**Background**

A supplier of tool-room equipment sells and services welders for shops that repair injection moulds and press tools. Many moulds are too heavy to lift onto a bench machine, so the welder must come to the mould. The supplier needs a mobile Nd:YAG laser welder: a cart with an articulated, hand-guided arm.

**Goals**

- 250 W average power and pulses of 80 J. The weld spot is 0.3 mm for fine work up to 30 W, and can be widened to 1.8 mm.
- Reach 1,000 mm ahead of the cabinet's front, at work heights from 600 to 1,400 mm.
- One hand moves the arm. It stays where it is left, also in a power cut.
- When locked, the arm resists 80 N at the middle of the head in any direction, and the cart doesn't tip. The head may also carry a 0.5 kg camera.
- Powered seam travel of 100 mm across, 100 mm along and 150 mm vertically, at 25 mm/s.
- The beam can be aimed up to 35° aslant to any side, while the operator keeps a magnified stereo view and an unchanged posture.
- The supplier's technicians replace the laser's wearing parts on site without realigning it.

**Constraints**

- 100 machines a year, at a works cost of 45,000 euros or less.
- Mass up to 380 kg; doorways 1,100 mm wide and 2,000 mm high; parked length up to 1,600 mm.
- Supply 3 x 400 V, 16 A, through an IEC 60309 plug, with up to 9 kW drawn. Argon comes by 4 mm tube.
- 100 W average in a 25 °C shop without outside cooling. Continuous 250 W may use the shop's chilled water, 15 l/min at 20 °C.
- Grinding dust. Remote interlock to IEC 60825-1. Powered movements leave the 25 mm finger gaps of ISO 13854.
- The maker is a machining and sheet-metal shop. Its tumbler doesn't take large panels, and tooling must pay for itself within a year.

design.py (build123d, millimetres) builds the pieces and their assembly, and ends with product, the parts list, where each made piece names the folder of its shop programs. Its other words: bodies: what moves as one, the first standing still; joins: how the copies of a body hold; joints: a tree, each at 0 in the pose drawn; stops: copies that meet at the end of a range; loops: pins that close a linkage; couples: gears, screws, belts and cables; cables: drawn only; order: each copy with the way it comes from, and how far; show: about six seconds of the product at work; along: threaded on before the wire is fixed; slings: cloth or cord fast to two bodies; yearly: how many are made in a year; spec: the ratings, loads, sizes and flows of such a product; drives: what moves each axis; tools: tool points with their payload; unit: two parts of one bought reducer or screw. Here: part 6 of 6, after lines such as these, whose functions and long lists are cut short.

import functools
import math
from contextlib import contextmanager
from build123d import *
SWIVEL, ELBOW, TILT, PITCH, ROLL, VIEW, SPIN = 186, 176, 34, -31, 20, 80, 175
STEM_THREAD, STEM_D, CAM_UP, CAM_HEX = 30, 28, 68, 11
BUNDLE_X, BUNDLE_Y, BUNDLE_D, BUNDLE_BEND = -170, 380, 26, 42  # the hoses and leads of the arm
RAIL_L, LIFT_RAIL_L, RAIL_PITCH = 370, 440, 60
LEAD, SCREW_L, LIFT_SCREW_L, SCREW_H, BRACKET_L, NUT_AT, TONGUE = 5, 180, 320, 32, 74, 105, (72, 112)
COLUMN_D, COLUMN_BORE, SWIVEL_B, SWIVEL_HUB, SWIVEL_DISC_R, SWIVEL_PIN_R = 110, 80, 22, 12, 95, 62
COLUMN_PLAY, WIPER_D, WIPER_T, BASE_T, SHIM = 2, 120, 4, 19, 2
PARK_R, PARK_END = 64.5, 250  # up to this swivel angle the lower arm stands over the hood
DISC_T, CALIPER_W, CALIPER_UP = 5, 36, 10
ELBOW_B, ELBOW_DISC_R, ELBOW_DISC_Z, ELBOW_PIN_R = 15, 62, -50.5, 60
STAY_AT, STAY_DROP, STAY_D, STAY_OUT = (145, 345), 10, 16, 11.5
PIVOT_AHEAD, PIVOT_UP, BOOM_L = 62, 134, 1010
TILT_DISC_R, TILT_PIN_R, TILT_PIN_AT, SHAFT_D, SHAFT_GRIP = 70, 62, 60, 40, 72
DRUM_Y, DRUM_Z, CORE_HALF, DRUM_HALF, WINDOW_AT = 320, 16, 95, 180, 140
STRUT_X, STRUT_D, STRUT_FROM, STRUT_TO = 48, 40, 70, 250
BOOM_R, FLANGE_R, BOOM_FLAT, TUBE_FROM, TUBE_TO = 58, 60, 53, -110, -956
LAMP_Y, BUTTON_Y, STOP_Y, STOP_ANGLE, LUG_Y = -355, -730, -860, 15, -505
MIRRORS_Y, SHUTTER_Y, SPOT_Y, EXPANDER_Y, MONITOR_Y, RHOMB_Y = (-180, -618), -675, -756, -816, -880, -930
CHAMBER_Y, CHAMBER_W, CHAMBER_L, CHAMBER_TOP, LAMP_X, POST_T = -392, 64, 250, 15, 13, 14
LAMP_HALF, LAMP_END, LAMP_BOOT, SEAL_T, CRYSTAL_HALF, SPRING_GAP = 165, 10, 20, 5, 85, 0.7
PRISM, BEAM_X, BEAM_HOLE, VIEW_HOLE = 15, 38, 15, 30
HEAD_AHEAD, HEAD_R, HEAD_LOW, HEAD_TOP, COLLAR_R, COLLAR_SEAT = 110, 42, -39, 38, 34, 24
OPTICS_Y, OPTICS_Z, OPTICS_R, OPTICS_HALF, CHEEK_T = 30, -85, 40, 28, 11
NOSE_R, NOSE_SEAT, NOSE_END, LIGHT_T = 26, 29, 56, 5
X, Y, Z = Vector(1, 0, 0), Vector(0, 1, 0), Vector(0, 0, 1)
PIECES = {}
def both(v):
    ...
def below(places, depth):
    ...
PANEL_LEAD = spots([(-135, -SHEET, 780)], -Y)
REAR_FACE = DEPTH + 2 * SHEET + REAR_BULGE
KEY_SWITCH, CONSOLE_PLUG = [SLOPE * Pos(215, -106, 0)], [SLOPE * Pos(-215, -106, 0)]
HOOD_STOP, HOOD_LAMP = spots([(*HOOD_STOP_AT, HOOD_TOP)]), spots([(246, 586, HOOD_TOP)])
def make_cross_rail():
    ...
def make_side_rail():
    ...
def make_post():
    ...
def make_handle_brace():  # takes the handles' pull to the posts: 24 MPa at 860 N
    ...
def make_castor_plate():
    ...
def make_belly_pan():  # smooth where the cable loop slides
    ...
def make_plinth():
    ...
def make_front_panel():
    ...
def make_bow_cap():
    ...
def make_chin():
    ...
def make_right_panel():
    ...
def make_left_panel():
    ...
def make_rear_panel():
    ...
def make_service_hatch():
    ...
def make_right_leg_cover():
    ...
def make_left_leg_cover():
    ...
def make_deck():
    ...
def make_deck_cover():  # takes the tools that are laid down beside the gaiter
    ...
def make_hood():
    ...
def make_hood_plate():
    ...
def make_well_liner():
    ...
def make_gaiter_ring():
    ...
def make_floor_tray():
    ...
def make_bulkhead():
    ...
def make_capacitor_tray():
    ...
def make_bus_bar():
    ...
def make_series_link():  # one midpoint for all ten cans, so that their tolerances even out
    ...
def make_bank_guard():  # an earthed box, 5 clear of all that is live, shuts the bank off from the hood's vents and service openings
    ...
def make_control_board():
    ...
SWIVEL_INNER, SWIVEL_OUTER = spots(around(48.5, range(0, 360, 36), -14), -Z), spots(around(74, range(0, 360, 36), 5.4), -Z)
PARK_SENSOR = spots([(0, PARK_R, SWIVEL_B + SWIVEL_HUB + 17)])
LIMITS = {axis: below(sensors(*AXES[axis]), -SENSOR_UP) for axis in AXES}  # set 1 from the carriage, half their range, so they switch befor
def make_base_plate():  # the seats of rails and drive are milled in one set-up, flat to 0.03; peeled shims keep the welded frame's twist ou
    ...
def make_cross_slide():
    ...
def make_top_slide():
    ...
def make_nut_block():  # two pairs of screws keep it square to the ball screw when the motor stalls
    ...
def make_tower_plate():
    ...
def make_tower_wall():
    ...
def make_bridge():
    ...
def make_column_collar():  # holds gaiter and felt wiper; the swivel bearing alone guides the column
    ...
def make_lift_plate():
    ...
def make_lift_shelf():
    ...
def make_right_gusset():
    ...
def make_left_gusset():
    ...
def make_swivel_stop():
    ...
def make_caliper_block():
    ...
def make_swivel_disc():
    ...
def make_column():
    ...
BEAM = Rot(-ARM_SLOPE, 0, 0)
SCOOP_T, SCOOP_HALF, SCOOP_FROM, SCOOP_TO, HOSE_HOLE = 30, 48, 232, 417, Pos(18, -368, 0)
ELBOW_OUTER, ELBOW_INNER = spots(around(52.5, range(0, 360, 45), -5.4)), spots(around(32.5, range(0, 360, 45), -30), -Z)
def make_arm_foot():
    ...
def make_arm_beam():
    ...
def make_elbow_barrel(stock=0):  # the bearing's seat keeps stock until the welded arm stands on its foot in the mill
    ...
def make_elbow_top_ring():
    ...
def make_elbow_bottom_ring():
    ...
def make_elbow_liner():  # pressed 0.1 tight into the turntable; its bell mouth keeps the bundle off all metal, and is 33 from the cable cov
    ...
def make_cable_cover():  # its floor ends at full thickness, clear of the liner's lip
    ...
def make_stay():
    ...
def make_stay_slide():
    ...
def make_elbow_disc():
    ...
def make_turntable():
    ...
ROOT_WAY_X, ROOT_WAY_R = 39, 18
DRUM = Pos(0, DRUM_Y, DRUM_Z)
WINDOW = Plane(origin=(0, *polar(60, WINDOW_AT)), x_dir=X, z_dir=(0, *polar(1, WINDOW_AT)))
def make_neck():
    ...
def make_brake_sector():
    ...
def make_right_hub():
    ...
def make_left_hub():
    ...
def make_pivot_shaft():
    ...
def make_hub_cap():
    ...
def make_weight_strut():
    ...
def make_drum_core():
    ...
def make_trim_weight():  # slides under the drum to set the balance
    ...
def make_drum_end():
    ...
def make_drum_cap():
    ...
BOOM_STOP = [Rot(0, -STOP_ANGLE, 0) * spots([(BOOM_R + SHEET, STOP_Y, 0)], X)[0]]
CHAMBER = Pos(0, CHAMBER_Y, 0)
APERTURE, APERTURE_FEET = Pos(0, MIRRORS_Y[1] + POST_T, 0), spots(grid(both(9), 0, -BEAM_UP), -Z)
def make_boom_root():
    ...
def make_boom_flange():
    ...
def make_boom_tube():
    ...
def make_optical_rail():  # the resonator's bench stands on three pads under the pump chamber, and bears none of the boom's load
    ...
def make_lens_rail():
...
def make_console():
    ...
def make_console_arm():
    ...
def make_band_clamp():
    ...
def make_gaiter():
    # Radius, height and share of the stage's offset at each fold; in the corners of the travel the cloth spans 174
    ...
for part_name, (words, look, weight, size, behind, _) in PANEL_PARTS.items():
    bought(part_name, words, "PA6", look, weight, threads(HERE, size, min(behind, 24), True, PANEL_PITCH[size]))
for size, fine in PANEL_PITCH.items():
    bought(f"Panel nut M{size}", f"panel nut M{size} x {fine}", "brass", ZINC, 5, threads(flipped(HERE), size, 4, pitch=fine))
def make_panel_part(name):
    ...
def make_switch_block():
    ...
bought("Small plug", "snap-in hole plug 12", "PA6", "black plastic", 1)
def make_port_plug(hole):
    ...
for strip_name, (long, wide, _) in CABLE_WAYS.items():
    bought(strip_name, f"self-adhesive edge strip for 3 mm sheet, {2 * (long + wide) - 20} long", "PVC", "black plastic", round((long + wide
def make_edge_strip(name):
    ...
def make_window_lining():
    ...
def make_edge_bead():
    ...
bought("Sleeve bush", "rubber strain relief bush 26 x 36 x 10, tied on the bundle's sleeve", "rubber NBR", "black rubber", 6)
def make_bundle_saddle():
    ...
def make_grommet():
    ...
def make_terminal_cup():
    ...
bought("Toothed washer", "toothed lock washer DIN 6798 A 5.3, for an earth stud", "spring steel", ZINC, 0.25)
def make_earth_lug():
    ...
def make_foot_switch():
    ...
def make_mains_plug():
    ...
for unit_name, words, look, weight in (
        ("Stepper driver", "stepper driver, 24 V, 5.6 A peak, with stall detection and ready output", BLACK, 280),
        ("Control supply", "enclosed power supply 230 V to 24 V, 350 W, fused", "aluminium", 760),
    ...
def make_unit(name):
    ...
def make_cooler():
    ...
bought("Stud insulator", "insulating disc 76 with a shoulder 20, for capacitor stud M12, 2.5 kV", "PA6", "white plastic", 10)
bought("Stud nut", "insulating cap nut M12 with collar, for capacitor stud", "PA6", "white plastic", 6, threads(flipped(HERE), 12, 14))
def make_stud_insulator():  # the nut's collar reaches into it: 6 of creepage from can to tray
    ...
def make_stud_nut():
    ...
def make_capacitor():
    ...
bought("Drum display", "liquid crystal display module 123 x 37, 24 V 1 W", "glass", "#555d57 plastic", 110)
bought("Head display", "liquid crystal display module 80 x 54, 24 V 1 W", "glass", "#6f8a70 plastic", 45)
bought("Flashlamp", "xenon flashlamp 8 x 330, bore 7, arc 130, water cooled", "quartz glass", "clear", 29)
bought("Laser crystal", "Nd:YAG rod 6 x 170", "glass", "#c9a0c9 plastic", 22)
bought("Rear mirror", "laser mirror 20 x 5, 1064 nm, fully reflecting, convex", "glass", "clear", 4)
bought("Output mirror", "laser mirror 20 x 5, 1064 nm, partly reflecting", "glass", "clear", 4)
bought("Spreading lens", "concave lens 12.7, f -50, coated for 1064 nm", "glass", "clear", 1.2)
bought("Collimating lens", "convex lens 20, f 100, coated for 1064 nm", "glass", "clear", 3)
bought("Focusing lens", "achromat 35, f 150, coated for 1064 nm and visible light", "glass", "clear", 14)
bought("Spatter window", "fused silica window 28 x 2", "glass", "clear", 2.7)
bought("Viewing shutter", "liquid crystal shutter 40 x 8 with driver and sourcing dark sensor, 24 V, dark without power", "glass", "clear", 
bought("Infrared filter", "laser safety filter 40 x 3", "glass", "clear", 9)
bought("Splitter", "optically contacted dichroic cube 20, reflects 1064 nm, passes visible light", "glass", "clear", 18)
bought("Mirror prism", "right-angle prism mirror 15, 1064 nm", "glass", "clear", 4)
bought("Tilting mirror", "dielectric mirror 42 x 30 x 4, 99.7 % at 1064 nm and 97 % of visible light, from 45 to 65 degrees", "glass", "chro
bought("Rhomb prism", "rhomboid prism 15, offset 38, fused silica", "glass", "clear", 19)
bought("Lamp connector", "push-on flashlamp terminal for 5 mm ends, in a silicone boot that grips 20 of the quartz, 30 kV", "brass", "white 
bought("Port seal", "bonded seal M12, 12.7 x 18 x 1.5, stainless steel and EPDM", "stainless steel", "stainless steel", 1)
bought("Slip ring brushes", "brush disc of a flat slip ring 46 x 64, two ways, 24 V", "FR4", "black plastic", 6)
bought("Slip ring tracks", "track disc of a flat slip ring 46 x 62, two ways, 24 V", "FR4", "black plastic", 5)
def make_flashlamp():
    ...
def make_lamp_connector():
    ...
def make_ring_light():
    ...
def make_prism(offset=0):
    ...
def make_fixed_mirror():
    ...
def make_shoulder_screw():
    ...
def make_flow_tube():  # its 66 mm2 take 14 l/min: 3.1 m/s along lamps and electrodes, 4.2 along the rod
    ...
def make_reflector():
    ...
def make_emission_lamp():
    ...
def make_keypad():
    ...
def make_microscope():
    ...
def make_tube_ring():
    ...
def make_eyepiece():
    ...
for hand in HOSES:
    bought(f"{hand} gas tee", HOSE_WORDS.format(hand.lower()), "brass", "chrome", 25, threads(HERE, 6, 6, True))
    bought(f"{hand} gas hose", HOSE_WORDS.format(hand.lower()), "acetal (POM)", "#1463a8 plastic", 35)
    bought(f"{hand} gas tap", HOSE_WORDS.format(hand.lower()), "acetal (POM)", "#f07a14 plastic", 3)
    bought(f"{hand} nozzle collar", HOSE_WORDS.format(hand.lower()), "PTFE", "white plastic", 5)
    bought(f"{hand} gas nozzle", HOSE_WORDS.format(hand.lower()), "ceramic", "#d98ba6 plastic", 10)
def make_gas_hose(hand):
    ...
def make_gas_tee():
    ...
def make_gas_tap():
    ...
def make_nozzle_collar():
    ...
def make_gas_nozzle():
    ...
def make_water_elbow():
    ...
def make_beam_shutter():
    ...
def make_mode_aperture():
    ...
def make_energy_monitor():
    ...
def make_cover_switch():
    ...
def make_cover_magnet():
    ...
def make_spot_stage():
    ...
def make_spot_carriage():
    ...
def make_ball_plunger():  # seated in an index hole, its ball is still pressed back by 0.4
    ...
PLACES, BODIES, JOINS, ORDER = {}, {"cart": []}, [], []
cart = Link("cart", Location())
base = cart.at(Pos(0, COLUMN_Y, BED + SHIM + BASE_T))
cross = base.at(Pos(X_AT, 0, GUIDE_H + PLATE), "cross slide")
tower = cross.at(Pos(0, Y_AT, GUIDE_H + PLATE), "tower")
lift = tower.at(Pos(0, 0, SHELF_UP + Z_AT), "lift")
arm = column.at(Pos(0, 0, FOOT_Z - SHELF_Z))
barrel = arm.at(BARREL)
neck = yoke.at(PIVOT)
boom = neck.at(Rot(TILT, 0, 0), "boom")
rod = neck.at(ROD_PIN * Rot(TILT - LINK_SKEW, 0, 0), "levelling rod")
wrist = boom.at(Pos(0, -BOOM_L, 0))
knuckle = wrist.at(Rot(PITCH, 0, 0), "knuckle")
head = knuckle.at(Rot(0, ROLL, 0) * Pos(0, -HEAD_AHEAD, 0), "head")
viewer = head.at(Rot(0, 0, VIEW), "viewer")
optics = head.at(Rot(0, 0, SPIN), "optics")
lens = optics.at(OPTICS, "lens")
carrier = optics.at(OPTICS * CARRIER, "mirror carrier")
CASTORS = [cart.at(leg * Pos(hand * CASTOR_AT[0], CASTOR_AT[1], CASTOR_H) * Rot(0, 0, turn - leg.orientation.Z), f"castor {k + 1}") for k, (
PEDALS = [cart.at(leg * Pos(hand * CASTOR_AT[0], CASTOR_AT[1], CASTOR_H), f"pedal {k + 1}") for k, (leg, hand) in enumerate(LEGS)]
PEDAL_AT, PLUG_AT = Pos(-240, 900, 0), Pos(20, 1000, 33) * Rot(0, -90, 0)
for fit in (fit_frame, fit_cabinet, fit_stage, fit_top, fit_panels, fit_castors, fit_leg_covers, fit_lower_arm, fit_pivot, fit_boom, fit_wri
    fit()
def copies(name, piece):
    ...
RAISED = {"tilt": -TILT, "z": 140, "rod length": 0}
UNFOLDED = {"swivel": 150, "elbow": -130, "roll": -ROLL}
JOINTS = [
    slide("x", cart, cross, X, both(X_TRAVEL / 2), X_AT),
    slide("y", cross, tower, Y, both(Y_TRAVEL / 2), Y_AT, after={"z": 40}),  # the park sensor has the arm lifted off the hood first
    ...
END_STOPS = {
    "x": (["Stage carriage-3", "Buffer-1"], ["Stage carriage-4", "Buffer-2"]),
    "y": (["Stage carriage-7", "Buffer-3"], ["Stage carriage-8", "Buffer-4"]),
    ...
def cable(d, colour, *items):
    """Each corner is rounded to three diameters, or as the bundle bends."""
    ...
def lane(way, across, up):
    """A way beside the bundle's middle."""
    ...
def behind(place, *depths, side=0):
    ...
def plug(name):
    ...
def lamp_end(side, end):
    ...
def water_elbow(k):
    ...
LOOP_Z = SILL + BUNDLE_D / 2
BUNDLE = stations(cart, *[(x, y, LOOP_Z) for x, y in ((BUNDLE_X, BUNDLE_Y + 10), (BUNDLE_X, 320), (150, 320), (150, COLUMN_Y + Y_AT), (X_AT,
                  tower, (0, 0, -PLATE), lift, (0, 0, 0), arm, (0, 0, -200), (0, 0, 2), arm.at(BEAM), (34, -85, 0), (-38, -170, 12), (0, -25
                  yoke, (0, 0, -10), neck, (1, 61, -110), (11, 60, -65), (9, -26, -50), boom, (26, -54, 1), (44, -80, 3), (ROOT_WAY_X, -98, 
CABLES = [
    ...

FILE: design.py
    cable(6, "black", cart, (50, 450, 702), (50, 450, 495), (10, 450, 495), (10, 450, 360), (10, 500, 360), (-145, 500, 360), (-145, 460, 360), (-145, 460, 194),
          lane(BUNDLE, 3.1, -8.6), boom, (28, -122, 12), (-29, -128, 18), (-29, -190, 8), (-LAMP_X, -207, 0), lamp_end(-1, 1)),
    cable(6, "red", boom, lamp_end(1, -1), (LAMP_X, -575, 0), (20, -604, 32), (-20, -604, 32), (-LAMP_X, -575, 0), lamp_end(-1, -1)),  # lamp to lamp
    cable(5, "blue", cart, (-170, 480, 657.5), (-170, 480, 685), (-170, 450, 685), (-170, 450, 715), plug("supply")),  # 24 V to the board
    cable(6, "blue", cart, (0, 475, 542.5), (0, 475, 520), (62.5, 475, 520)),  # 24 V to the safety relay
    cable(6, "blue", cart, (62.5, 460, 515), (40, 460, 515), (40, 460, 488)),  # safety relay to the drivers
    cable(5, "blue", cart, (20, 460, 488), (20, 460, 510), (-20, 460, 510), (-20, 460, 488)),
    cable(5, "blue", cart, (-80, 460, 488), (-80, 460, 510), (-120, 460, 510), (-120, 460, 488)),
    cable(4, "blue", cart, (62.5, 465, 595), (50, 465, 595), (50, 465, 690)),  # safety relay to simmer unit
    cable(3, "blue", cart, (85, 480, 601.5), (85, 480, 615), (85, 505, 615), (85, 505, 592.5)),  # safety relay to the contactor's coil
    cable(5, "blue", cart, plug("safety"), (-170, 445, 735), (-170, 445, 595), (25, 445, 595), (25, 475, 595), (62.5, 475, 595)),  # the board's switched rail
    cable(4, "yellow", cart, (170, 475, 601.5), (170, 475, 685), (220, 475, 685), (220, 475, 992), cart.at(HOOD_STOP[0]), (110, 0, -8), (21, 0, -8), (21, 0, -32), (-3, 0, -32),
          (-3, 0, -20)),  # stop button
    cable(4, "yellow", cart, (177.5, 445, 585), (220, 445, 585), (220, 445, 875), (215, 420, 875), *behind(KEY_SWITCH[0], 65, 40)),  # key switch
    cable(4, "yellow", cart, (95, 480, 502.5), (95, 480, 360), (35, 480, 360), (35, 675, 360), (35, 675, 400), (75, 675, 400), (75, 735, 400)),  # interlock socket
    cable(4, "yellow", cart, (62.5, 465, 510), (-180, 465, 510), (-180, 435, 510), (-180, 435, 380), (-180, 460, 380), (-180, 460, 212), lane(BUNDLE, -5.6, 8.1), boom,
          (51, -145, -17), (50, -185, -12), (46, -225, 22), (42, -565, 22), (32, -599, 22), (32, -599, 4)),  # both cover switches and the boom's stop button
    cable(4, "yellow", boom, (32, -609, 4), (30, -609, 36), (-24, -690, 30), (-24, -745, 30), (-24, -745, 4)),
    cable(4, "yellow", boom, (-24, -755, 4), (-24, -755, 30), (16, STOP_Y + 40, 30), (20, STOP_Y + 18, 6), *behind(BOOM_STOP[0], 35, 20)),
    cable(3, "yellow", cart, (177.5, 450, 585), (220, 450, 585), (220, 450, 865), (245, 450, 865), (245, 585, 865), (245, 585, 965)),  # warning lamp
    cable(3, "grey", cart, plug("x drive"), (-70, 445, 700), (35, 445, 700), (35, 480, 700), (35, 480, 500)),  # step, direction and ready of x, y and z
    cable(3, "grey", cart, plug("y drive"), (-90, 450, 700), (-90, 450, 535), (-90, 470, 535), (-70, 470, 535), (-70, 470, 500)),
    cable(3, "grey", cart, plug("z drive"), (-110, 450, 700), (-110, 450, 535), (-110, 470, 535), (-130, 470, 535), (-130, 470, 500)),
    cable(5, "orange", cart, (80, 460, 412), (80, 460, 335), (80, 490, 335), (170, 490, 335), (170, 455, 335), (200, 455, 335), (200, 455, 311.2)),  # motors of x, y and z
    cable(5, "orange", cart, (-80, 480, 500), (-80, 480, 520), (-240, 480, 520), (-240, 450, 520), (-240, 450, 400), (-240, 412, 400), (-240, 412, 560), cross,
          (-176, 212, 260), (-176, 212, 60.2)),
    cable(5, "orange", cart, (-187.5, 475, 495), (-220, 475, 495), (-220, 475, 780), (-250, 475, 780), (-250, 260, 780), (-250, 260, 600), tower, (-165, -118, 250),
          (-165, -118, 425), (-86, -118, 425), (-86, -100.2, 425)),
    cable(4, "black", cart, plug("lift brake"), (-170, 450, 770), (-250, 450, 770), (-250, 450, 745), (-250, 475, 745), (-250, 475, 790), (-250, 250, 790),
          (-250, 250, 610), tower, (-175, -118, 260), (-175, -118, 455), (-86, -118, 455), (-86, -100.2, 455)),  # lift brake
    cable(3, "black", cart, plug("x limits"), (-160, 450, 700), (-160, 450, 490), (-215, 450, 490), (-215, 475, 490), (-215, 475, 222), (-215, 353, 222), base,
          *behind(LIMITS["x"][0], 29, 20, side=-2)),  # limit sensors, in pairs
    cable(3, "black", base, *behind(LIMITS["x"][0], 20, 29, side=2), *behind(LIMITS["x"][1], 29, 20)),
    cable(3, "black", cart, plug("y limits"), (-140, 435, 700), (-140, 435, 395), (-140, 475, 395), (-115, 475, 395), (-115, 475, 226), (-115, 260, 226), (-70, 260, 226),
          (-70, 260, 272), (-70, 150, 272), cross, (-60, -50, -29), (-60, 125, -29), (0, 135, -29), (0, 199, -29), *behind(LIMITS["y"][1], 29, 20, side=2)),
    cable(3, "black", cross, *behind(LIMITS["y"][1], 20, 29, side=-1.2), (30, 194, -29), (30, 130, -29), (70, 120, -29), (70, -60, -29), (30, -68, -29), (30, -125, -29),
          *behind(LIMITS["y"][0], 29, 20)),
    cable(3, "black", cart, plug("z limits"), (-45, 450, 700), (30, 450, 700), (30, 475, 700), (30, 475, 680), (30, 455, 680), (230, 455, 680), (230, 400, 680),
          (230, 400, 420), tower, (150, 179, 78), (150, 179, 49), *behind(LIMITS["z"][0], 29, 20, side=-2)),
    cable(3, "black", tower, *behind(LIMITS["z"][0], 20, 29, side=2), *behind(LIMITS["z"][1], 29, 20)),
    cable(3, "black", cart, plug("park"), (-30, 440, 725), (-30, 440, 695), (250, 440, 695), (250, 465, 695), (250, 465, 530), (250, 260, 530), (250, 260, 390), lift,
          (175, -110, 0), (175, -110, 85), (75, -110, 85), (75, PARK_R, 85), (0, PARK_R, 85), *behind(PARK_SENSOR[0], -7.5)),  # park sensor
    cable(3, "black", cart, plug("start"), (-30, 435, 740), (-30, 435, 770), (-200, 435, 770), (-200, 15, 770), (-200, 15, 730), (-180, 15, 730), (-180, 15, 691)),  # start switch
    cable(4, "black", cart, plug("brake pump"), (-170, 440, 755), (-170, 440, 615), (80, 440, 615), (80, 565, 615), (145, 565, 615), (145, 565, 433)),  # brake pump and its valve
    cable(3, "black", cart, plug("gas valve"), (-30, 445, 765), (40, 445, 765), (40, 445, 495), (150, 445, 495), (150, 465, 495), (150, 465, 475)),  # gas valve
    cable(3, "black", cart, plug("water"), (-30, 445, 750), (-30, 445, 775), (-235, 445, 775), (-235, 560, 775), (-235, 560, 450), (-165, 560, 450)),  # level, temperature and flow switches in series
    cable(3, "black", cart, (25, 620, 280), (66, 620, 280)),

    cable(5, "grey", cart, plug("laser"), (-70, 450, 780), (-70, 450, 745), (45, 450, 745)),  # signals to and from simmer unit, pulse switch and charger
    cable(5, "grey", cart, (85, 470, 690), (85, 470, 625), (85, 500, 625), (85, 500, 645)),
    cable(5, "grey", cart, (65, 520, 645), (65, 520, 630), (40, 520, 630)),
    cable(4, "black", cart, plug("touch panel"), (-95, 440, 780), (-200, 440, 780), (-200, 20, 780), (-200, 20, 805), (-95, 20, 805), (-95, 20, 780),
          *behind(PANEL_LEAD[0], 21.5, -58), (-72, -59.5, 780)),  # touch panel
    cable(4, "black", cart, plug("console"), (-115, 445, 780), (-115, 445, 845), (-220, 445, 845), (-220, 445, 880), (-220, 400, 880), *behind(CONSOLE_PLUG[0], 60, 18)),  # console
    cable(5, "black", cart, *behind(CONSOLE_PLUG[0], -42, -130), cart.at(CONSOLE), (50, 170, 95), (50, 125, 20), (50, 92, 20)),
    cable(5, "orange", cart, plug("foot switch"), (-45, 435, 780), (80, 435, 780), (80, 435, 620), (80, 580, 620), (50, 580, 620), (50, 580, 440), (100, 580, 440),
          (100, 810, 440), (100, 810, 5), cart.at(PEDAL_AT), (340, 0, 5), (100, 0, 5)),  # foot switch
    cable(7, "grey", cart, plug("arm"), (-145, 450, 780), (-235, 450, 780), (-235, 405, 780), (-235, 405, 395), (-235, 460, 395), (-170, 460, 395), (-170, 460, 212),
          lane(BUNDLE, 0, 7.4), boom, (36, -126, -23), (-43, -132, -23), (-46, SHUTTER_Y + 5, -10), (-24, SHUTTER_Y + 5, -10)),  # board to the terminals on the beam shutter, 12 cores in an earthed screen
    cable(3, "black", boom, (-24, SHUTTER_Y + 5, 14), (-38, SHUTTER_Y + 5, 14), (-38, LAMP_Y + 80, 29), (0, LAMP_Y + 80, 29), (0, LAMP_Y + 80, BOOM_FLAT)),  # emission lamp
    cable(3, "black", boom, (0, SHUTTER_Y - 10, 15), (0, BUTTON_Y, 15), (0, BUTTON_Y, BOOM_FLAT - 28)),  # brake button
    cable(3, "black", boom, (19, SHUTTER_Y - 10, -22), (22, SPOT_Y + 60, -22), (26, SPOT_Y + 30, -22), (15, SPOT_Y + 30, -22)),  # spot stage and energy monitor
    cable(3, "black", boom, (-24, SHUTTER_Y + 5, -18), (-34, SHUTTER_Y + 5, -18), boom.at(APERTURE), (-34, 0, -18), (-15, 0, -18)),  # mode aperture
    cable(3, "black", boom, (15, SPOT_Y + 20, -22), (29, SPOT_Y + 20, -22), (29, MONITOR_Y, -22), (19, MONITOR_Y, -22)),
    cable(3, "black", boom, (-24, SHUTTER_Y + 5, 4), (-40, SHUTTER_Y + 5, 4), (-40, -135, 4), (0, -120, -6), (0, -97, -6), (0, -97, -68), (STRUT_X, -70, -72),
          (STRUT_X, -30, -88), (STRUT_X, 36, -88), (STRUT_X, 100, -26), (0, 200, 0), boom.at(DRUM), (0, 19, -DRUM_Z), tuple(WINDOW.origin)),  # the drum's display
    cable(4, "black", boom, (-24, SHUTTER_Y - 4, -22), (-43, SHUTTER_Y - 4, -22), (-36, -900, -33), wrist, (-36, 26, -33), (-62, 6, -66), (-88, -6, -30), head,
          (-80, 62, 35), (-68, 0, 75), (-45, -56, 75), (25, -70, 75), viewer, (-30, -66, 75), (0, -66, 75), (0, -20, 75)),  # viewing shutter; the lead goes round the front, and slackens as the microscope turns back
    cable(3, "black", viewer, (0, -52, 72), viewer.at(DISPLAY), (0, -8, 12), (0, -8, -24), (-20, -26, -24), (-20, -26, -8)),  # head display
    cable(1.5, "black", boom, (-24, SHUTTER_Y - 8, -25), (-33, SHUTTER_Y - 8, -25), (-33, SHUTTER_Y - 40, -33), wrist, (-33, 26, -33), (-60, 4, -70), (-92, -8, -32), head,
          (-84, 60, 33), (-62, 22, 20), *behind(SLIP_LEAD[0], -8, HEAD_R - SLIP_R)),  # ring light, on each side of the slip ring
    cable(1.5, "black", optics, *behind(BODY_LEAD, 0, 31), lens, *behind(NOSE_LEAD[0], 55, 1.5)),
    cable(12, "blue", cart, (25, 650, 260), (66, 650, 260)),  # water: tank, pump, filter, pump chamber, cooler, plate exchanger, tank
    cable(12, "blue", cart, (90, 686, 250), (90, 725, 250), (-77, 725, 250)),
    cable(12, "blue", cart, (-123, 715, 260), (-182, 715, 260), (-184, 630, 320), (-184, 556, 320), (-184, 556, LOOP_Z), (-164, 470, LOOP_Z), lane(BUNDLE, 6.1, 0), boom,
          (33, -116, -3), (31, -148, -18), (41, -230, -19), (41, -400, -19), *water_elbow(1)),
    cable(12, "red", cart, (-150, 715, 520), (-182, 715, 520), (-195, 650, 440), (-204, 556, 380), (-204, 556, LOOP_Z), (-178, 470, LOOP_Z), lane(BUNDLE, -6.1, 0), boom,
          (45, -116, 1), (42, -148, -11), *water_elbow(0)),
    cable(12, "blue", cart, (-150, 712, 770), (-182, 712, 770), (-175, 650, 700), (-148, 640, 482), (140, 640, 482), (140, 640, 414), (76, 640, 414), (76, 598.5, 405)),
    cable(12, "blue", cart, (56, 580, 255), (25, 580, 255)),
    cable(12, "blue", cart, (291, 555, 528), (250, 555, 528), (250, 555, 455), (84, 545, 462), (84, 545, 423)),  # chiller water: coupling, plate exchanger, coupling
    cable(12, "red", cart, (291, 555, 548), (222, 555, 548), (222, 568, 480), (84, 580, 480), (84, 580, 423)),
    cable(4, "black", cart, (204, 560, 295), (240, 560, 295), (240, 560, 520), (240, 250, 520), (240, 250, 390), lift, (165, -114, 0), (165, -114, 75), (0, -114, 75),
          (0, -114, CALIPER_UP + CALIPER_W)),  # brake hoses
    cable(4, "black", cart, (140, 534, 265), (140, 495, 265), (-235, 495, 265), (-235, 455, 265), (-210, 455, 265), (-210, 455, 194), lane(BUNDLE, -8.2, -7.8)[:11],
          arm.at(BEAM), (9, -270, -8), arm.at(BEAM * HOSE_HOLE), (0, 0, -49), (0, 0, -90), barrel, (0, -81, -100), (0, -81, -68.5)),
    cable(4, "black", barrel, (0, -88, -50), (0, -116, -50), (-85, -95, -68), (-122, -20, -62), (-120, 35, -25), (-122, 25, 30), (-112, -45, 62), neck, (10, 135, -40),
          (-20, 118, 40), boom, (-20, 70, 78), (-20, 40, TILT_DISC_R + 12), (-20, 28, TILT_DISC_R + 12)),  # its loop reaches round the elbow to either stop
    cable(4, "white", cart, (60, REAR_FACE + 12, 440), (60, 590, 440), (60, 590, 625), (60, 435, 625), (60, 435, 775), (-200, 435, 775), (-200, 15, 775), (-150, 15, 775),
          (-150, 15, 745), (-173, 15, 745)),  # argon: inlet, needle valve, solenoid valve, both tees
    cable(4, "white", cart, (-180, 20, 753), (-180, 20, 780), (-205, 20, 780), (-205, 430, 780), (-205, 430, 495), (-205, 455, 495), (150, 455, 495), (150, 455, 463)),
    cable(4, "white", cart, (150, 465, 425), (150, 465, 340), (150, 490, 340), (-160, 490, 340), (-160, 460, 340), (-160, 460, 212), lane(BUNDLE, 5.6, 8.1), boom,
          (33, -123, -24), (35, -160, -33), (35, -620, -33), (35, -700, 33), wrist, (35, 26, 33), (48, 14, 80), knuckle, (54, -14, 125), (64, -24, 150), head,
          (30, 72, 168), (55, 64, 155), (72, 62, 118), (80, 54, 60), (72, 48, 0), (50, 48, 0)),
    cable(4, "white", head, (43, 55, 0), (43, 69, 0), (20, 69, -38), (-20, 69, -38), (-43, 69, 0), (-43, 55, 0)),
]

if __name__ == "__main__":
    assembly = Compound(children=[
        *copies("Cross rail", make_cross_rail()),  # Cross rail
        *copies("Side rail", make_side_rail()),  # Side rail
        *copies("Post", make_post()),  # Post
        *copies("Handle brace", make_handle_brace()),  # Handle brace
        *copies("Castor plate", make_castor_plate()),  # Castor plate
        *copies("Belly pan", make_belly_pan()),  # Belly pan
        *copies("Plinth", make_plinth()),  # Plinth
        *copies("Floor tray", make_floor_tray()),  # Floor tray
        *copies("Bulkhead", make_bulkhead()),  # Bulkhead
        *copies("Control board", make_control_board()),  # Control board
        *copies("Base plate", make_base_plate()),  # Base plate
        *copies("Cross slide", make_cross_slide()),  # Cross slide
        *copies("Nut block", make_nut_block()),  # Nut block
        *copies("Top slide", make_top_slide()),  # Top slide
        *copies("Tower plate", make_tower_plate()),  # Tower plate
        *copies("Lift plate", make_lift_plate()),  # Lift plate
        *copies("Swivel stop", make_swivel_stop()),  # Swivel stop
        *copies("Column", make_column()),  # Column
        *copies("Swivel disc", make_swivel_disc()),  # Swivel disc
        *copies("Lift shelf", make_lift_shelf()),  # Lift shelf
        *copies("Caliper block", make_caliper_block()),  # Caliper block
        *copies("Right gusset", make_right_gusset()),  # Right gusset
        *copies("Left gusset", make_left_gusset()),  # Left gusset
        *copies("Tower wall", make_tower_wall()),  # Tower wall
        *copies("Bridge", make_bridge()),  # Bridge
        *copies("Column collar", make_column_collar()),  # Column collar
        *copies("Capacitor tray", make_capacitor_tray()),  # Capacitor tray
        *copies("Bus bar", make_bus_bar()),  # Bus bar
        *copies("Series link", make_series_link()),  # Series link
        *copies("Bank guard", make_bank_guard()),  # Bank guard
        *copies("Deck", make_deck()),  # Deck
        *copies("Deck cover", make_deck_cover()),  # Deck cover
        *copies("Hood", make_hood()),  # Hood
        *copies("Well liner", make_well_liner()),  # Well liner
        *copies("Hood plate", make_hood_plate()),  # Hood plate
        *copies("Gaiter ring", make_gaiter_ring()),  # Gaiter ring
        *copies("Front panel", make_front_panel()),  # Front panel
        *copies("Bow cap", make_bow_cap()),  # Bow cap
        *copies("Right panel", make_right_panel()),  # Right panel
        *copies("Left panel", make_left_panel()),  # Left panel
        *copies("Rear panel", make_rear_panel()),  # Rear panel
        *copies("Service hatch", make_service_hatch()),  # Service hatch
        *copies("Chin", make_chin()),  # Chin
        *copies("Right leg cover", make_right_leg_cover()),  # Right leg cover
        *copies("Left leg cover", make_left_leg_cover()),  # Left leg cover
        *copies("Arm beam", make_arm_beam()),  # Arm beam
        *copies("Arm foot", make_arm_foot()),  # Arm foot
        *copies("Elbow barrel", make_elbow_barrel()),  # Elbow barrel
        *copies("Stay", make_stay()),  # Stay
        *copies("Stay slide", make_stay_slide()),  # Stay slide
        *copies("Elbow top ring", make_elbow_top_ring()),  # Elbow top ring
        *copies("Turntable", make_turntable()),  # Turntable
        *copies("Neck", make_neck()),  # Neck
        *copies("Elbow disc", make_elbow_disc()),  # Elbow disc
        *copies("Elbow liner", make_elbow_liner()),  # Elbow liner
        *copies("Elbow bottom ring", make_elbow_bottom_ring()),  # Elbow bottom ring
        *copies("Cable cover", make_cable_cover()),  # Cable cover
        *copies("Brake sector", make_brake_sector()),  # Brake sector
        *copies("Rod tube", make_rod_tube()),  # Rod tube
        *copies("Rod clamp", make_rod_clamp()),  # Rod clamp
        *copies("Rod slide", make_rod_slide()),  # Rod slide
        *copies("Right hub", make_right_hub()),  # Right hub
        *copies("Left hub", make_left_hub()),  # Left hub
        *copies("Pivot shaft", make_pivot_shaft()),  # Pivot shaft
        *copies("Hub cap", make_hub_cap()),  # Hub cap
        *copies("Optical rail", make_optical_rail()),  # Optical rail
        *copies("Pump chamber", make_pump_chamber()),  # Pump chamber
        *copies("Seal plate", make_seal_plate()),  # Seal plate
        *copies("Chamber gasket", make_chamber_gasket()),  # Chamber gasket
        *copies("Baffle seal", make_baffle_seal()),  # Baffle seal
        *copies("Chamber lid", make_chamber_lid()),  # Chamber lid
        *copies("Optic post", make_optic_post()),  # Optic post
        *copies("Mirror cell", make_mirror_cell()),  # Mirror cell
        *copies("Lens holder", make_lens_holder()),  # Lens holder
        *copies("Prism table", make_prism_table()),  # Prism table
        *copies("Stay lug", make_stay_lug()),  # Stay lug
        *copies("Boom root", make_boom_root()),  # Boom root
        *copies("Boom tube", make_boom_tube()),  # Boom tube
        *copies("Lens rail", make_lens_rail()),  # Lens rail
        *copies("Crystal holder", make_crystal_holder()),  # Crystal holder
        *copies("Weight strut", make_weight_strut()),  # Weight strut
        *copies("Drum core", make_drum_core()),  # Drum core
        *copies("Trim weight", make_trim_weight()),  # Trim weight
        *copies("Drum end", make_drum_end()),  # Drum end
        *copies("Drum cap", make_drum_cap()),  # Drum cap
        *copies("Knuckle", make_knuckle()),  # Knuckle
        *copies("Trunnion", make_trunnion()),  # Trunnion
        *copies("Mirror plug", make_mirror_plug()),  # Mirror plug
        *copies("Wrist cheek", make_wrist_cheek()),  # Wrist cheek
        *copies("Boom flange", make_boom_flange()),  # Boom flange
        *copies("Wrist cap", make_wrist_cap()),  # Wrist cap
        *copies("Right boom cover", make_right_boom_cover()),  # Right boom cover
        *copies("Left boom cover", make_left_boom_cover()),  # Left boom cover
        *copies("Roll spindle", make_roll_spindle()),  # Roll spindle
        *copies("Head collar", make_head_collar()),  # Head collar
        *copies("Clamp ring", make_clamp_ring()),  # Clamp ring
        *copies("Head body", make_head_body()),  # Head body
        *copies("Splitter seat", make_splitter_seat()),  # Splitter seat
        *copies("Swivel bush", make_swivel_bush()),  # Swivel bush
        *copies("Index cheek", make_index_cheek()),  # Index cheek
        *copies("Tilt drum", make_tilt_drum()),  # Tilt drum
        *copies("Optics body", make_optics_body()),  # Optics body
        *copies("Prism cheek", make_prism_cheek()),  # Prism cheek
        *copies("Mirror carrier", make_mirror_carrier()),  # Mirror carrier
        *copies("Optics cap", make_optics_cap()),  # Optics cap
        *copies("Lens nose", make_lens_nose()),  # Lens nose
        *copies("Lens ring", make_lens_ring()),  # Lens ring
        *copies("Filter housing", make_filter_housing()),  # Filter housing
        *copies("Display bracket", make_display_bracket()),  # Display bracket
        *copies("Wide edge strip", make_edge_strip("Wide edge strip")),  # Wide edge strip
        *copies("Clinch nut M5", make_clinch_nut(5, 6.4, 8.7, 2)),  # Clinch nut M5
        *copies("Clinch stud", make_ring(0, 5, 0, 12, 0.4)),  # Clinch stud
        *copies("Water tank", make_unit("Water tank")),  # Water tank
        *copies("Nut M5", make_nut(5, 8, 4.7)),  # Nut M5
        *copies("Water pump", make_unit("Water pump")),  # Water pump
        *copies("Water filter", make_unit("Water filter")),  # Water filter
        *copies("Plate exchanger", make_unit("Plate exchanger")),  # Plate exchanger
        *copies("Brake pump", make_unit("Brake pump")),  # Brake pump
        *copies("Toothed washer", make_ring(5.3, 10, 0, 0.6)),  # Toothed washer
        *copies("Earth lug", make_earth_lug()),  # Earth lug
        *copies("Long edge strip", make_edge_strip("Long edge strip")),  # Long edge strip
        *copies("Edge strip", make_edge_strip("Edge strip")),  # Edge strip
        *copies("Grommet", make_grommet()),  # Grommet
        *copies("Terminal cup", make_terminal_cup()),  # Terminal cup
        *copies("Window lining", make_window_lining()),  # Window lining
        *copies("Edge bead", make_edge_bead()),  # Edge bead
        *copies("Sleeve bush", make_ring(BUNDLE_D + 0.2, 2 * ROOT_WAY_R, -10, 0, 1.5)),  # Sleeve bush
        *copies("Bundle saddle", make_bundle_saddle()),  # Bundle saddle
        *copies("Stepper driver", make_unit("Stepper driver")),  # Stepper driver
        *copies("Control supply", make_unit("Control supply")),  # Control supply
        *copies("Simmer unit", make_unit("Simmer unit")),  # Simmer unit
        *copies("Safety relay", make_unit("Safety relay")),  # Safety relay
        *copies("Earth bar", make_unit("Earth bar")),  # Earth bar
        *copies("Gas valve", make_unit("Gas valve")),  # Gas valve
        *copies("Charger", make_unit("Charger")),  # Charger
        *copies("Pulse switch", make_unit("Pulse switch")),  # Pulse switch
        *copies("Contactor", make_unit("Contactor")),  # Contactor
        *copies("Mains filter", make_unit("Mains filter")),  # Mains filter
        *copies("Standoff", make_standoff()),  # Standoff
        *copies("Limit sensor", make_limit_sensor()),  # Limit sensor
        *copies("Park sensor", make_limit_sensor()),  # Park sensor
        *copies("Sensor nut", make_nut(8, 13, 2.5)),  # Sensor nut
        *copies("Shim", make_ring(5.5, 20, 0, SHIM)),  # Shim
        *copies("Pin 5x12", make_ring(0, 5, 0, 12, 0.4)),  # Pin 5x12
        *copies("Pin 6x24", make_ring(0, 6, 0, 24, 0.4)),  # Pin 6x24
        *copies("Column wiper", make_ring(COLUMN_D, WIPER_D, 0, WIPER_T)),  # Column wiper
        *copies("Stage rail", make_rail(RAIL_L)),  # Stage rail
        *copies("Stage carriage", make_carriage()),  # Stage carriage
        *copies("Buffer", make_buffer()),  # Buffer
        *copies("Stage ball screw", make_ball_screw(SCREW_L)),  # Stage ball screw
        *copies("Stage ball nut", make_ball_nut()),  # Stage ball nut
        *copies("Motor bracket", make_motor_bracket()),  # Motor bracket
        *copies("Bearing nut", make_ring(12, 21, -8, 0, 0.5)),  # Bearing nut
        *copies("Coupling", make_coupling()),  # Coupling
        *copies("Stage motor", make_motor(56)),  # Stage motor
        *copies("Stage motor shaft", make_motor_shaft()),  # Stage motor shaft
        *copies("Lift rail", make_rail(LIFT_RAIL_L)),  # Lift rail
        *copies("Lift carriage", make_carriage()),  # Lift carriage
        *copies("Swivel bearing outer ring", make_race(165, 124, SWIVEL_B, SWIVEL_OUTER, 5.5, 6)),  # Swivel bearing outer ring
        *copies("Swivel bearing inner ring", make_race(80, 124, SWIVEL_B, SWIVEL_INNER, 5)),  # Swivel bearing inner ring
        *copies("Caliper", make_caliper()),  # Caliper
        *copies("Lift ball screw", make_ball_screw(LIFT_SCREW_L)),  # Lift ball screw
        *copies("Lift ball nut", make_ball_nut()),  # Lift ball nut
        *copies("Lift motor", make_motor(100)),  # Lift motor
        *copies("Lift motor shaft", make_motor_shaft()),  # Lift motor shaft
        *copies("Capacitor", make_capacitor()),  # Capacitor
        *copies("Stud insulator", make_stud_insulator()),  # Stud insulator
        *copies("Stud nut", make_stud_nut()),  # Stud nut
        *copies("Clinch nut M4", make_clinch_nut(4, 5.4, 7.9, 2)),  # Clinch nut M4
        *copies("Key switch", make_panel_part("Key switch")),  # Key switch
        *copies("Panel nut M22", make_nut(22, 27, 4)),  # Panel nut M22
        *copies("Console socket", make_panel_part("Console socket")),  # Console socket
        *copies("Panel nut M16", make_nut(16, 19, 4)),  # Panel nut M16
        *copies("Stop button", make_panel_part("Stop button")),  # Stop button
        *copies("Warning lamp", make_panel_part("Warning lamp")),  # Warning lamp
        *copies("Gaiter", make_gaiter()),  # Gaiter
        *copies("Band clamp", make_band_clamp()),  # Band clamp
        *copies("Handle", make_handle()),  # Handle
        *copies("Main switch", make_panel_part("Main switch")),  # Main switch
        *copies("Switch block", make_switch_block()),  # Switch block
        *copies("Start switch", make_panel_part("Start switch")),  # Start switch
        *copies("Interlock socket", make_panel_part("Interlock socket")),  # Interlock socket
        *copies("Gas knob", make_panel_part("Gas knob")),  # Gas knob
        *copies("Small gland", make_panel_part("Small gland")),  # Small gland
        *copies("Panel nut M12", make_nut(12, 17, 4)),  # Panel nut M12
        *copies("Chiller coupling", make_panel_part("Chiller coupling")),  # Chiller coupling
        *copies("Panel nut M50", make_nut(50, 60, 4)),  # Panel nut M50
        *copies("Small plug", make_port_plug(12)),  # Small plug
        *copies("Cooler", make_cooler()),  # Cooler
        *copies("Gas inlet", make_panel_part("Gas inlet")),  # Gas inlet
        *copies("Cable gland", make_panel_part("Cable gland")),  # Cable gland
        *copies("Panel nut M20", make_nut(20, 24, 4)),  # Panel nut M20
        *copies("Washer M5", make_ring(5.3, 10, 0, 1)),  # Washer M5
        *copies("Washer M4", make_ring(4.3, 9, 0, 0.8)),  # Washer M4
        *copies("Push bar", make_push_bar()),  # Push bar
        *copies("Touch panel", make_touch_panel()),  # Touch panel
        *copies("Touch screen", make_pane(both(60), (-42, 38), 1)),  # Touch screen
        *copies("Panel grip", make_panel_grip()),  # Panel grip
        *copies("Console arm", make_console_arm()),  # Console arm
        *copies("Console", make_console()),  # Console
        *copies("Console screen", make_pane(both(56), (-32, 36), 1)),  # Console screen
        *copies("Foot switch", make_foot_switch()),  # Foot switch
        *copies("Mains plug", make_mains_plug()),  # Mains plug
        *copies("Right pedal", make_pedal(1)),  # Right pedal
        *copies("Castor stem", make_castor_stem()),  # Castor stem
        *copies("Castor cam", make_castor_cam()),  # Castor cam
        *copies("Stem nut", make_ring(STEM_THREAD, 45, 0, 7, 0.5)),  # Stem nut
        *copies("Castor body", make_castor_body()),  # Castor body
        *copies("Castor wheels", make_castor_wheels()),  # Castor wheels
        *copies("Castor tyre", make_castor_tyre()),  # Castor tyre
        *copies("Left pedal", make_pedal(-1)),  # Left pedal
        *copies("Spacer", make_ring(6.4, 10, 0, STAY_OUT - 4.5)),  # Spacer
        *copies("Ball stud", make_ball_stud()),  # Ball stud
        *copies("Ball socket", make_ball_socket()),  # Ball socket
        *copies("Rod end", make_rod_end(18, 6.75, 12.7, 10, 30, 6)),  # Rod end
        *copies("Rod end ball", make_rod_end_ball(12.7, 9, 6)),  # Rod end ball
        *copies("Clamp lever", make_clamp_lever(5, 10)),  # Clamp lever
        *copies("Elbow bearing outer ring", make_race(120, 85, ELBOW_B, below(ELBOW_OUTER, -ELBOW_B), 5.5, 6)),  # Elbow bearing outer ring
        *copies("Elbow bearing inner ring", make_race(55, 85, ELBOW_B, below(ELBOW_INNER, 30), 5.5)),  # Elbow bearing inner ring
        *copies("Elbow seal", make_ring(75, 90, 0, 8, 0.5)),  # Elbow seal
        *copies("Pin 12x16", make_ring(0, 12, 0, 16, 0.4)),  # Pin 12x16
        *copies("Pivot bearing outer ring", make_race(68, 55, 19)),  # Pivot bearing outer ring
        *copies("Pivot bearing inner ring", make_race(SHAFT_D, 55, 19)),  # Pivot bearing inner ring
        *copies("Rear rod end", make_rod_end(22, 9, 15.9, 8, 42)),  # Rear rod end
        *copies("Rear rod end ball", make_rod_end_ball(15.9, 12, 8)),  # Rear rod end ball
        *copies("Lock nut M6", make_nut(6, 10, 3)),  # Lock nut M6
        *copies("Drag bush", make_ring(5.7, 10.1, 0, DRAG_L)),  # Drag bush
        *copies("Rod spring", make_ring(3.2, 8, 0, STACK_H)),  # Rod spring
        *copies("Clamp shoe", make_ring(0, 8, 0, SHOE_T, 0.3)),  # Clamp shoe
        *copies("Pin 12x24", make_ring(0, 12, 0, 24, 0.4)),  # Pin 12x24
        *copies("Pivot nut", make_ring(SHAFT_D, 58, 0, 9, 1)),  # Pivot nut
        *copies("Reflector", make_reflector()),  # Reflector
        *copies("Flashlamp", make_flashlamp()),  # Flashlamp
        *copies("Lamp seal", make_o_ring(8, 1.5)),  # Lamp seal
        *copies("Laser crystal", make_ring(0, 6, *both(CRYSTAL_HALF), 0.3)),  # Laser crystal
        *copies("Crystal seal", make_o_ring(8, 1.5)),  # Crystal seal
        *copies("Water elbow", make_water_elbow()),  # Water elbow
        *copies("Port seal", make_ring(12.7, 18, 0, 1.5)),  # Port seal
        *copies("Flow tube", make_flow_tube()),  # Flow tube
        *copies("Lamp connector", make_lamp_connector()),  # Lamp connector
        *copies("Adjusting screw", make_screw("Cap screw", 3, 16)),  # Adjusting screw
        *copies("Cover switch", make_cover_switch()),  # Cover switch
        *copies("Cover magnet", make_cover_magnet()),  # Cover magnet
        *copies("Mode aperture", make_mode_aperture()),  # Mode aperture
        *copies("Energy monitor", make_energy_monitor()),  # Energy monitor
        *copies("Lug post", make_lug_post()),  # Lug post
        *copies("Washer M6", make_ring(6.4, 12, 0, 1.6)),  # Washer M6
        *copies("Cell spring", make_ring(3.2, 7, 0, 0.5)),  # Cell spring
        *copies("Rear mirror", make_ring(0, 20, 0, 5, 0.4)),  # Rear mirror
        *copies("Output mirror", make_ring(0, 20, 0, 5, 0.4)),  # Output mirror
        *copies("Collimating lens", make_ring(0, 20, 0, 5, 0.4)),  # Collimating lens
        *copies("Beam shutter", make_beam_shutter()),  # Beam shutter
        *copies("Spot stage", make_spot_stage()),  # Spot stage
        *copies("Spot carriage", make_spot_carriage()),  # Spot carriage
        *copies("Spreading lens", make_ring(0, 12.7, 0, 4, 0.4)),  # Spreading lens
        *copies("Rhomb prism", make_prism(BEAM_X)),  # Rhomb prism
        *copies("Emission lamp", make_emission_lamp()),  # Emission lamp
        *copies("Brake button", make_panel_part("Brake button")),  # Brake button
        *copies("Stud", make_ring(0, 16, -50, 0, 1)),  # Stud
        *copies("Drum display", make_pane(both(61.7), both(18.7), 18, 4)),  # Drum display
        *copies("Mirror prism", make_prism()),  # Mirror prism
        *copies("Pin 6x12", make_ring(0, 6, 0, 12, 0.4)),  # Pin 6x12
        *copies("Wrist bearing outer ring", make_race(RACE_D, 36, WRIST_BEARING)),  # Wrist bearing outer ring
        *copies("Wrist bearing inner ring", make_race(TRUNNION_D, 36, WRIST_BEARING)),  # Wrist bearing inner ring
        *copies("Circlip", make_circlip()),  # Circlip
        *copies("Roll lever", make_clamp_lever(6, 20)),  # Roll lever
        *copies("Roll spring", make_ring(3.2, 8, 0, ROLL_STACK_H)),  # Roll spring
        *copies("Drag screw", make_set_screw(10, 12)),  # Drag screw
        *copies("Aiming screw", make_set_screw(3, 16)),  # Aiming screw
        *copies("Slip ring brushes", make_ring(46, 2 * SLIP_R - 0.1, 0, SLIP_T)),  # Slip ring brushes
        *copies("Slip ring tracks", make_ring(46, 2 * SLIP_R - 2, 0, SLIP_T)),  # Slip ring tracks
        *copies("Nut M3", make_nut(3, 5.5, 2.4)),  # Nut M3
        *copies("Splitter", make_pane(both(CUBE / 2), both(CUBE / 2), CUBE, 0)),  # Splitter
        *copies("Tilt bush", make_ring(20, 24, 0, 10, 0.3)),  # Tilt bush
        *copies("Thrust washer", make_ring(2 * THRUST_R, 2 * OPTICS_R - 2, 0, THRUST_T)),  # Thrust washer
        *copies("Drum spring", make_drum_spring()),  # Drum spring
        *copies("Pin 4x12", make_ring(0, 4, 0, 12, 0.4)),  # Pin 4x12
        *copies("Ball plunger", make_ball_plunger()),  # Ball plunger
        *copies("Fixed mirror", make_fixed_mirror()),  # Fixed mirror
        *copies("Tilting mirror", make_pane(both(TILTING_HALF), TILTING_ENDS, TILTING_T, 0)),  # Tilting mirror
        *copies("Shoulder screw", make_shoulder_screw()),  # Shoulder screw
        *copies("Carrier spring", make_ring(6.4, 12, 0, 0.5)),  # Carrier spring
        *copies("Lens cushion", make_o_ring(32, 1.5)),  # Lens cushion
        *copies("Focusing lens", make_ring(0, LENS_D, 0, LENS_T, 0.4)),  # Focusing lens
        *copies("Spatter window", make_ring(0, WINDOW_D, 0, WINDOW_T)),  # Spatter window
        *copies("Window cushion", make_o_ring(25, 1.5)),  # Window cushion
        *copies("Ring light", make_ring_light()),  # Ring light
        *copies("Nylon tip screw", make_nylon_tip_screw()),  # Nylon tip screw
        *copies("Viewing shutter", make_ring(0, 40, 0, 8, 0.4)),  # Viewing shutter
        *copies("Infrared filter", make_ring(0, 40, 0, 3)),  # Infrared filter
        *copies("Head display", make_pane(both(40), both(27), 8, 3)),  # Head display
        *copies("Keypad", make_keypad()),  # Keypad
        *copies("Microscope", make_microscope()),  # Microscope
        *copies("Tube ring", make_tube_ring()),  # Tube ring
        *copies("Eyepiece", make_eyepiece()),  # Eyepiece
        *copies("Long thumb screw", make_thumb_screw(30)),  # Long thumb screw
        *copies("Right gas tee", make_gas_tee()),  # Right gas tee
        *copies("Right gas hose", make_gas_hose("Right")),  # Right gas hose
        *copies("Right gas tap", make_gas_tap()),  # Right gas tap
        *copies("Right nozzle collar", make_nozzle_collar()),  # Right nozzle collar
        *copies("Right gas nozzle", make_gas_nozzle()),  # Right gas nozzle
        *copies("Left gas tee", make_gas_tee()),  # Left gas tee
        *copies("Left gas hose", make_gas_hose("Left")),  # Left gas hose
        *copies("Left gas tap", make_gas_tap()),  # Left gas tap
        *copies("Left nozzle collar", make_nozzle_collar()),  # Left nozzle collar
        *copies("Left gas nozzle", make_gas_nozzle()),  # Left gas nozzle
        *copies("Button screw M3x10", make_screw("Button screw", 3, 10)),  # Button screw M3x10
        *copies("Button screw M3x6", make_screw("Button screw", 3, 6)),  # Button screw M3x6
        *copies("Button screw M4x5", make_screw("Button screw", 4, 5)),  # Button screw M4x5
        *copies("Forming screw", make_screw("Button screw", 4, 8)),  # Forming screw
        *copies("Button screw M4x8", make_screw("Button screw", 4, 8)),  # Button screw M4x8
        *copies("Button screw M5x10", make_screw("Button screw", 5, 10)),  # Button screw M5x10
        *copies("Button screw M5x20", make_screw("Button screw", 5, 20)),  # Button screw M5x20
        *copies("Button screw M6x20", make_screw("Button screw", 6, 20)),  # Button screw M6x20
        *copies("Button screw M6x25", make_screw("Button screw", 6, 25)),  # Button screw M6x25
        *copies("Button screw M8x25", make_screw("Button screw", 8, 25)),  # Button screw M8x25
        *copies("Cap screw M12x80", make_screw("Cap screw", 12, 80)),  # Cap screw M12x80
        *copies("Cap screw M16x120", make_screw("Cap screw", 16, 120)),  # Cap screw M16x120
        *copies("Cap screw M3x10", make_screw("Cap screw", 3, 10)),  # Cap screw M3x10
        *copies("Cap screw M3x16", make_screw("Cap screw", 3, 16)),  # Cap screw M3x16
        *copies("Cap screw M3x30", make_screw("Cap screw", 3, 30)),  # Cap screw M3x30
        *copies("Cap screw M3x35", make_screw("Cap screw", 3, 35)),  # Cap screw M3x35
        *copies("Cap screw M3x6", make_screw("Cap screw", 3, 6)),  # Cap screw M3x6
        *copies("Cap screw M4x12", make_screw("Cap screw", 4, 12)),  # Cap screw M4x12
        *copies("Cap screw M4x14", make_screw("Cap screw", 4, 14)),  # Cap screw M4x14
        *copies("Cap screw M4x30", make_screw("Cap screw", 4, 30)),  # Cap screw M4x30
        *copies("Cap screw M4x50", make_screw("Cap screw", 4, 50)),  # Cap screw M4x50
        *copies("Cap screw M5x10", make_screw("Cap screw", 5, 10)),  # Cap screw M5x10
        *copies("Cap screw M5x16", make_screw("Cap screw", 5, 16)),  # Cap screw M5x16
        *copies("Cap screw M5x20", make_screw("Cap screw", 5, 20)),  # Cap screw M5x20
        *copies("Cap screw M5x25", make_screw("Cap screw", 5, 25)),  # Cap screw M5x25
        *copies("Cap screw M5x30", make_screw("Cap screw", 5, 30)),  # Cap screw M5x30
        *copies("Cap screw M5x40", make_screw("Cap screw", 5, 40)),  # Cap screw M5x40
        *copies("Cap screw M6x20", make_screw("Cap screw", 6, 20)),  # Cap screw M6x20
        *copies("Cap screw M6x30", make_screw("Cap screw", 6, 30)),  # Cap screw M6x30
        *copies("Cap screw M6x35", make_screw("Cap screw", 6, 35)),  # Cap screw M6x35

        *copies("Cap screw M6x45", make_screw("Cap screw", 6, 45)),  # Cap screw M6x45
        *copies("Cap screw M6x60", make_screw("Cap screw", 6, 60)),  # Cap screw M6x60
        *copies("Cap screw M8x20", make_screw("Cap screw", 8, 20)),  # Cap screw M8x20
        *copies("Cap screw M8x25", make_screw("Cap screw", 8, 25)),  # Cap screw M8x25
        *copies("Cap screw M8x30", make_screw("Cap screw", 8, 30)),  # Cap screw M8x30
        *copies("Cap screw M8x35", make_screw("Cap screw", 8, 35)),  # Cap screw M8x35
        *copies("Cap screw M8x40", make_screw("Cap screw", 8, 40)),  # Cap screw M8x40
        *copies("Flat screw M3x10", make_screw("Flat screw", 3, 10)),  # Flat screw M3x10
        *copies("Flat screw M3x16", make_screw("Flat screw", 3, 16)),  # Flat screw M3x16
        *copies("Flat screw M3x8", make_screw("Flat screw", 3, 8)),  # Flat screw M3x8
        *copies("Flat screw M4x16", make_screw("Flat screw", 4, 16)),  # Flat screw M4x16
        *copies("Flat screw M4x20", make_screw("Flat screw", 4, 20)),  # Flat screw M4x20
        *copies("Flat screw M5x16", make_screw("Flat screw", 5, 16)),  # Flat screw M5x16
        *copies("Flat screw M5x20", make_screw("Flat screw", 5, 20)),  # Flat screw M5x20
        *copies("Flat screw M5x30", make_screw("Flat screw", 5, 30)),  # Flat screw M5x30
        *copies("Flat screw M8x30", make_screw("Flat screw", 8, 30)),  # Flat screw M8x30
    ])

product = {
    "name": "Mobile laser welder with articulated arm",
    "yearly": 100,
    "pieces": PIECES,
    "bodies": BODIES,
    "joins": JOINS,
    "joints": JOINTS,
    "stops": [{"joint": j["name"], "at": at, "between": pair} for j in JOINTS for at, pair in zip(j.get("range", ()), END_STOPS.get(j["name"], ()))],
    "slings": [["Gaiter-1", "cart", "tower"]],
    "loops": [{"between": ["rod slide", "knuckle"], "at": rod.point(0, -BOOM_L, 0), "axis": rod.way(X)},
              {"between": ["mirror carrier", "lens"], "type": "slot", "at": lens.at(CRANK_PIN[0]).point(0, 0, 3), "axis": lens.way(X), "along": carrier.way(Z)}],
    "couples": [{"follows": f"{axis} screw", "drive": axis, "ratio": 360 / LEAD, "between": [f"{kind} ball screw-{k}", f"{kind} ball nut-{k}"], "unit": True}
                for axis, kind, k in (("x", "Stage", 1), ("y", "Stage", 2), ("z", "Lift", 1))],
    # Thrust is torque x 2 pi x 0.9 / lead; at 300 rpm the motors give 0.6 and 1.6 N m, of which the arm's weight takes 0.9
    "drives": [{"joint": "x", "by": ["Stage motor-1", "Stage motor shaft-1"], "rated": 670, "peak": 1350, "speed": 25},
               {"joint": "y", "by": ["Stage motor-2", "Stage motor shaft-2"], "rated": 670, "peak": 1350, "speed": 25},
               {"joint": "z", "by": ["Lift motor-1", "Lift motor shaft-1"], "rated": 1800, "peak": 2140, "speed": 25, "brake": True},
               {"joint": "spot", "by": ["Spot stage-1", "Spot carriage-1"], "rated": 20, "peak": 20, "speed": 5}],
    "tools": [{"on": "Lens ring-1", "at": lens.point(0, 0, -NOSE_END - RING_OUT), "payload_kg": 0.5}],  # the arm carries only its head; the payload allows for a camera
    "cables": CABLES,
    "order": ORDER,
    "show": [{"move": {**RAISED, "roll": -ROLL, "viewer": -VIEW}, "seconds": 1.5},
             {"move": UNFOLDED, "seconds": 2},
             {"move": {**UNFOLDED, "tilt": -14, "rod length": -12, "optics swivel": -SPIN, "optics tilt": 20, "spot": -6}, "seconds": 1},
             {"move": {"x": -60, "y": 60, "z": 110}, "seconds": 1},
             {"move": {"x": 20}, "seconds": 1.5, "steady": True}],
    "spec": {"grams": 320000, "volts": 400, "watts": 9000,
             "flows": [{"of": "water", "bar": 3, "bore": 8, **{end: boom.at(CHAMBER * port).point(20, 0, ELBOW_UP) for end, port in zip(("in", "out"), WATER_ELBOWS)}}]},
}
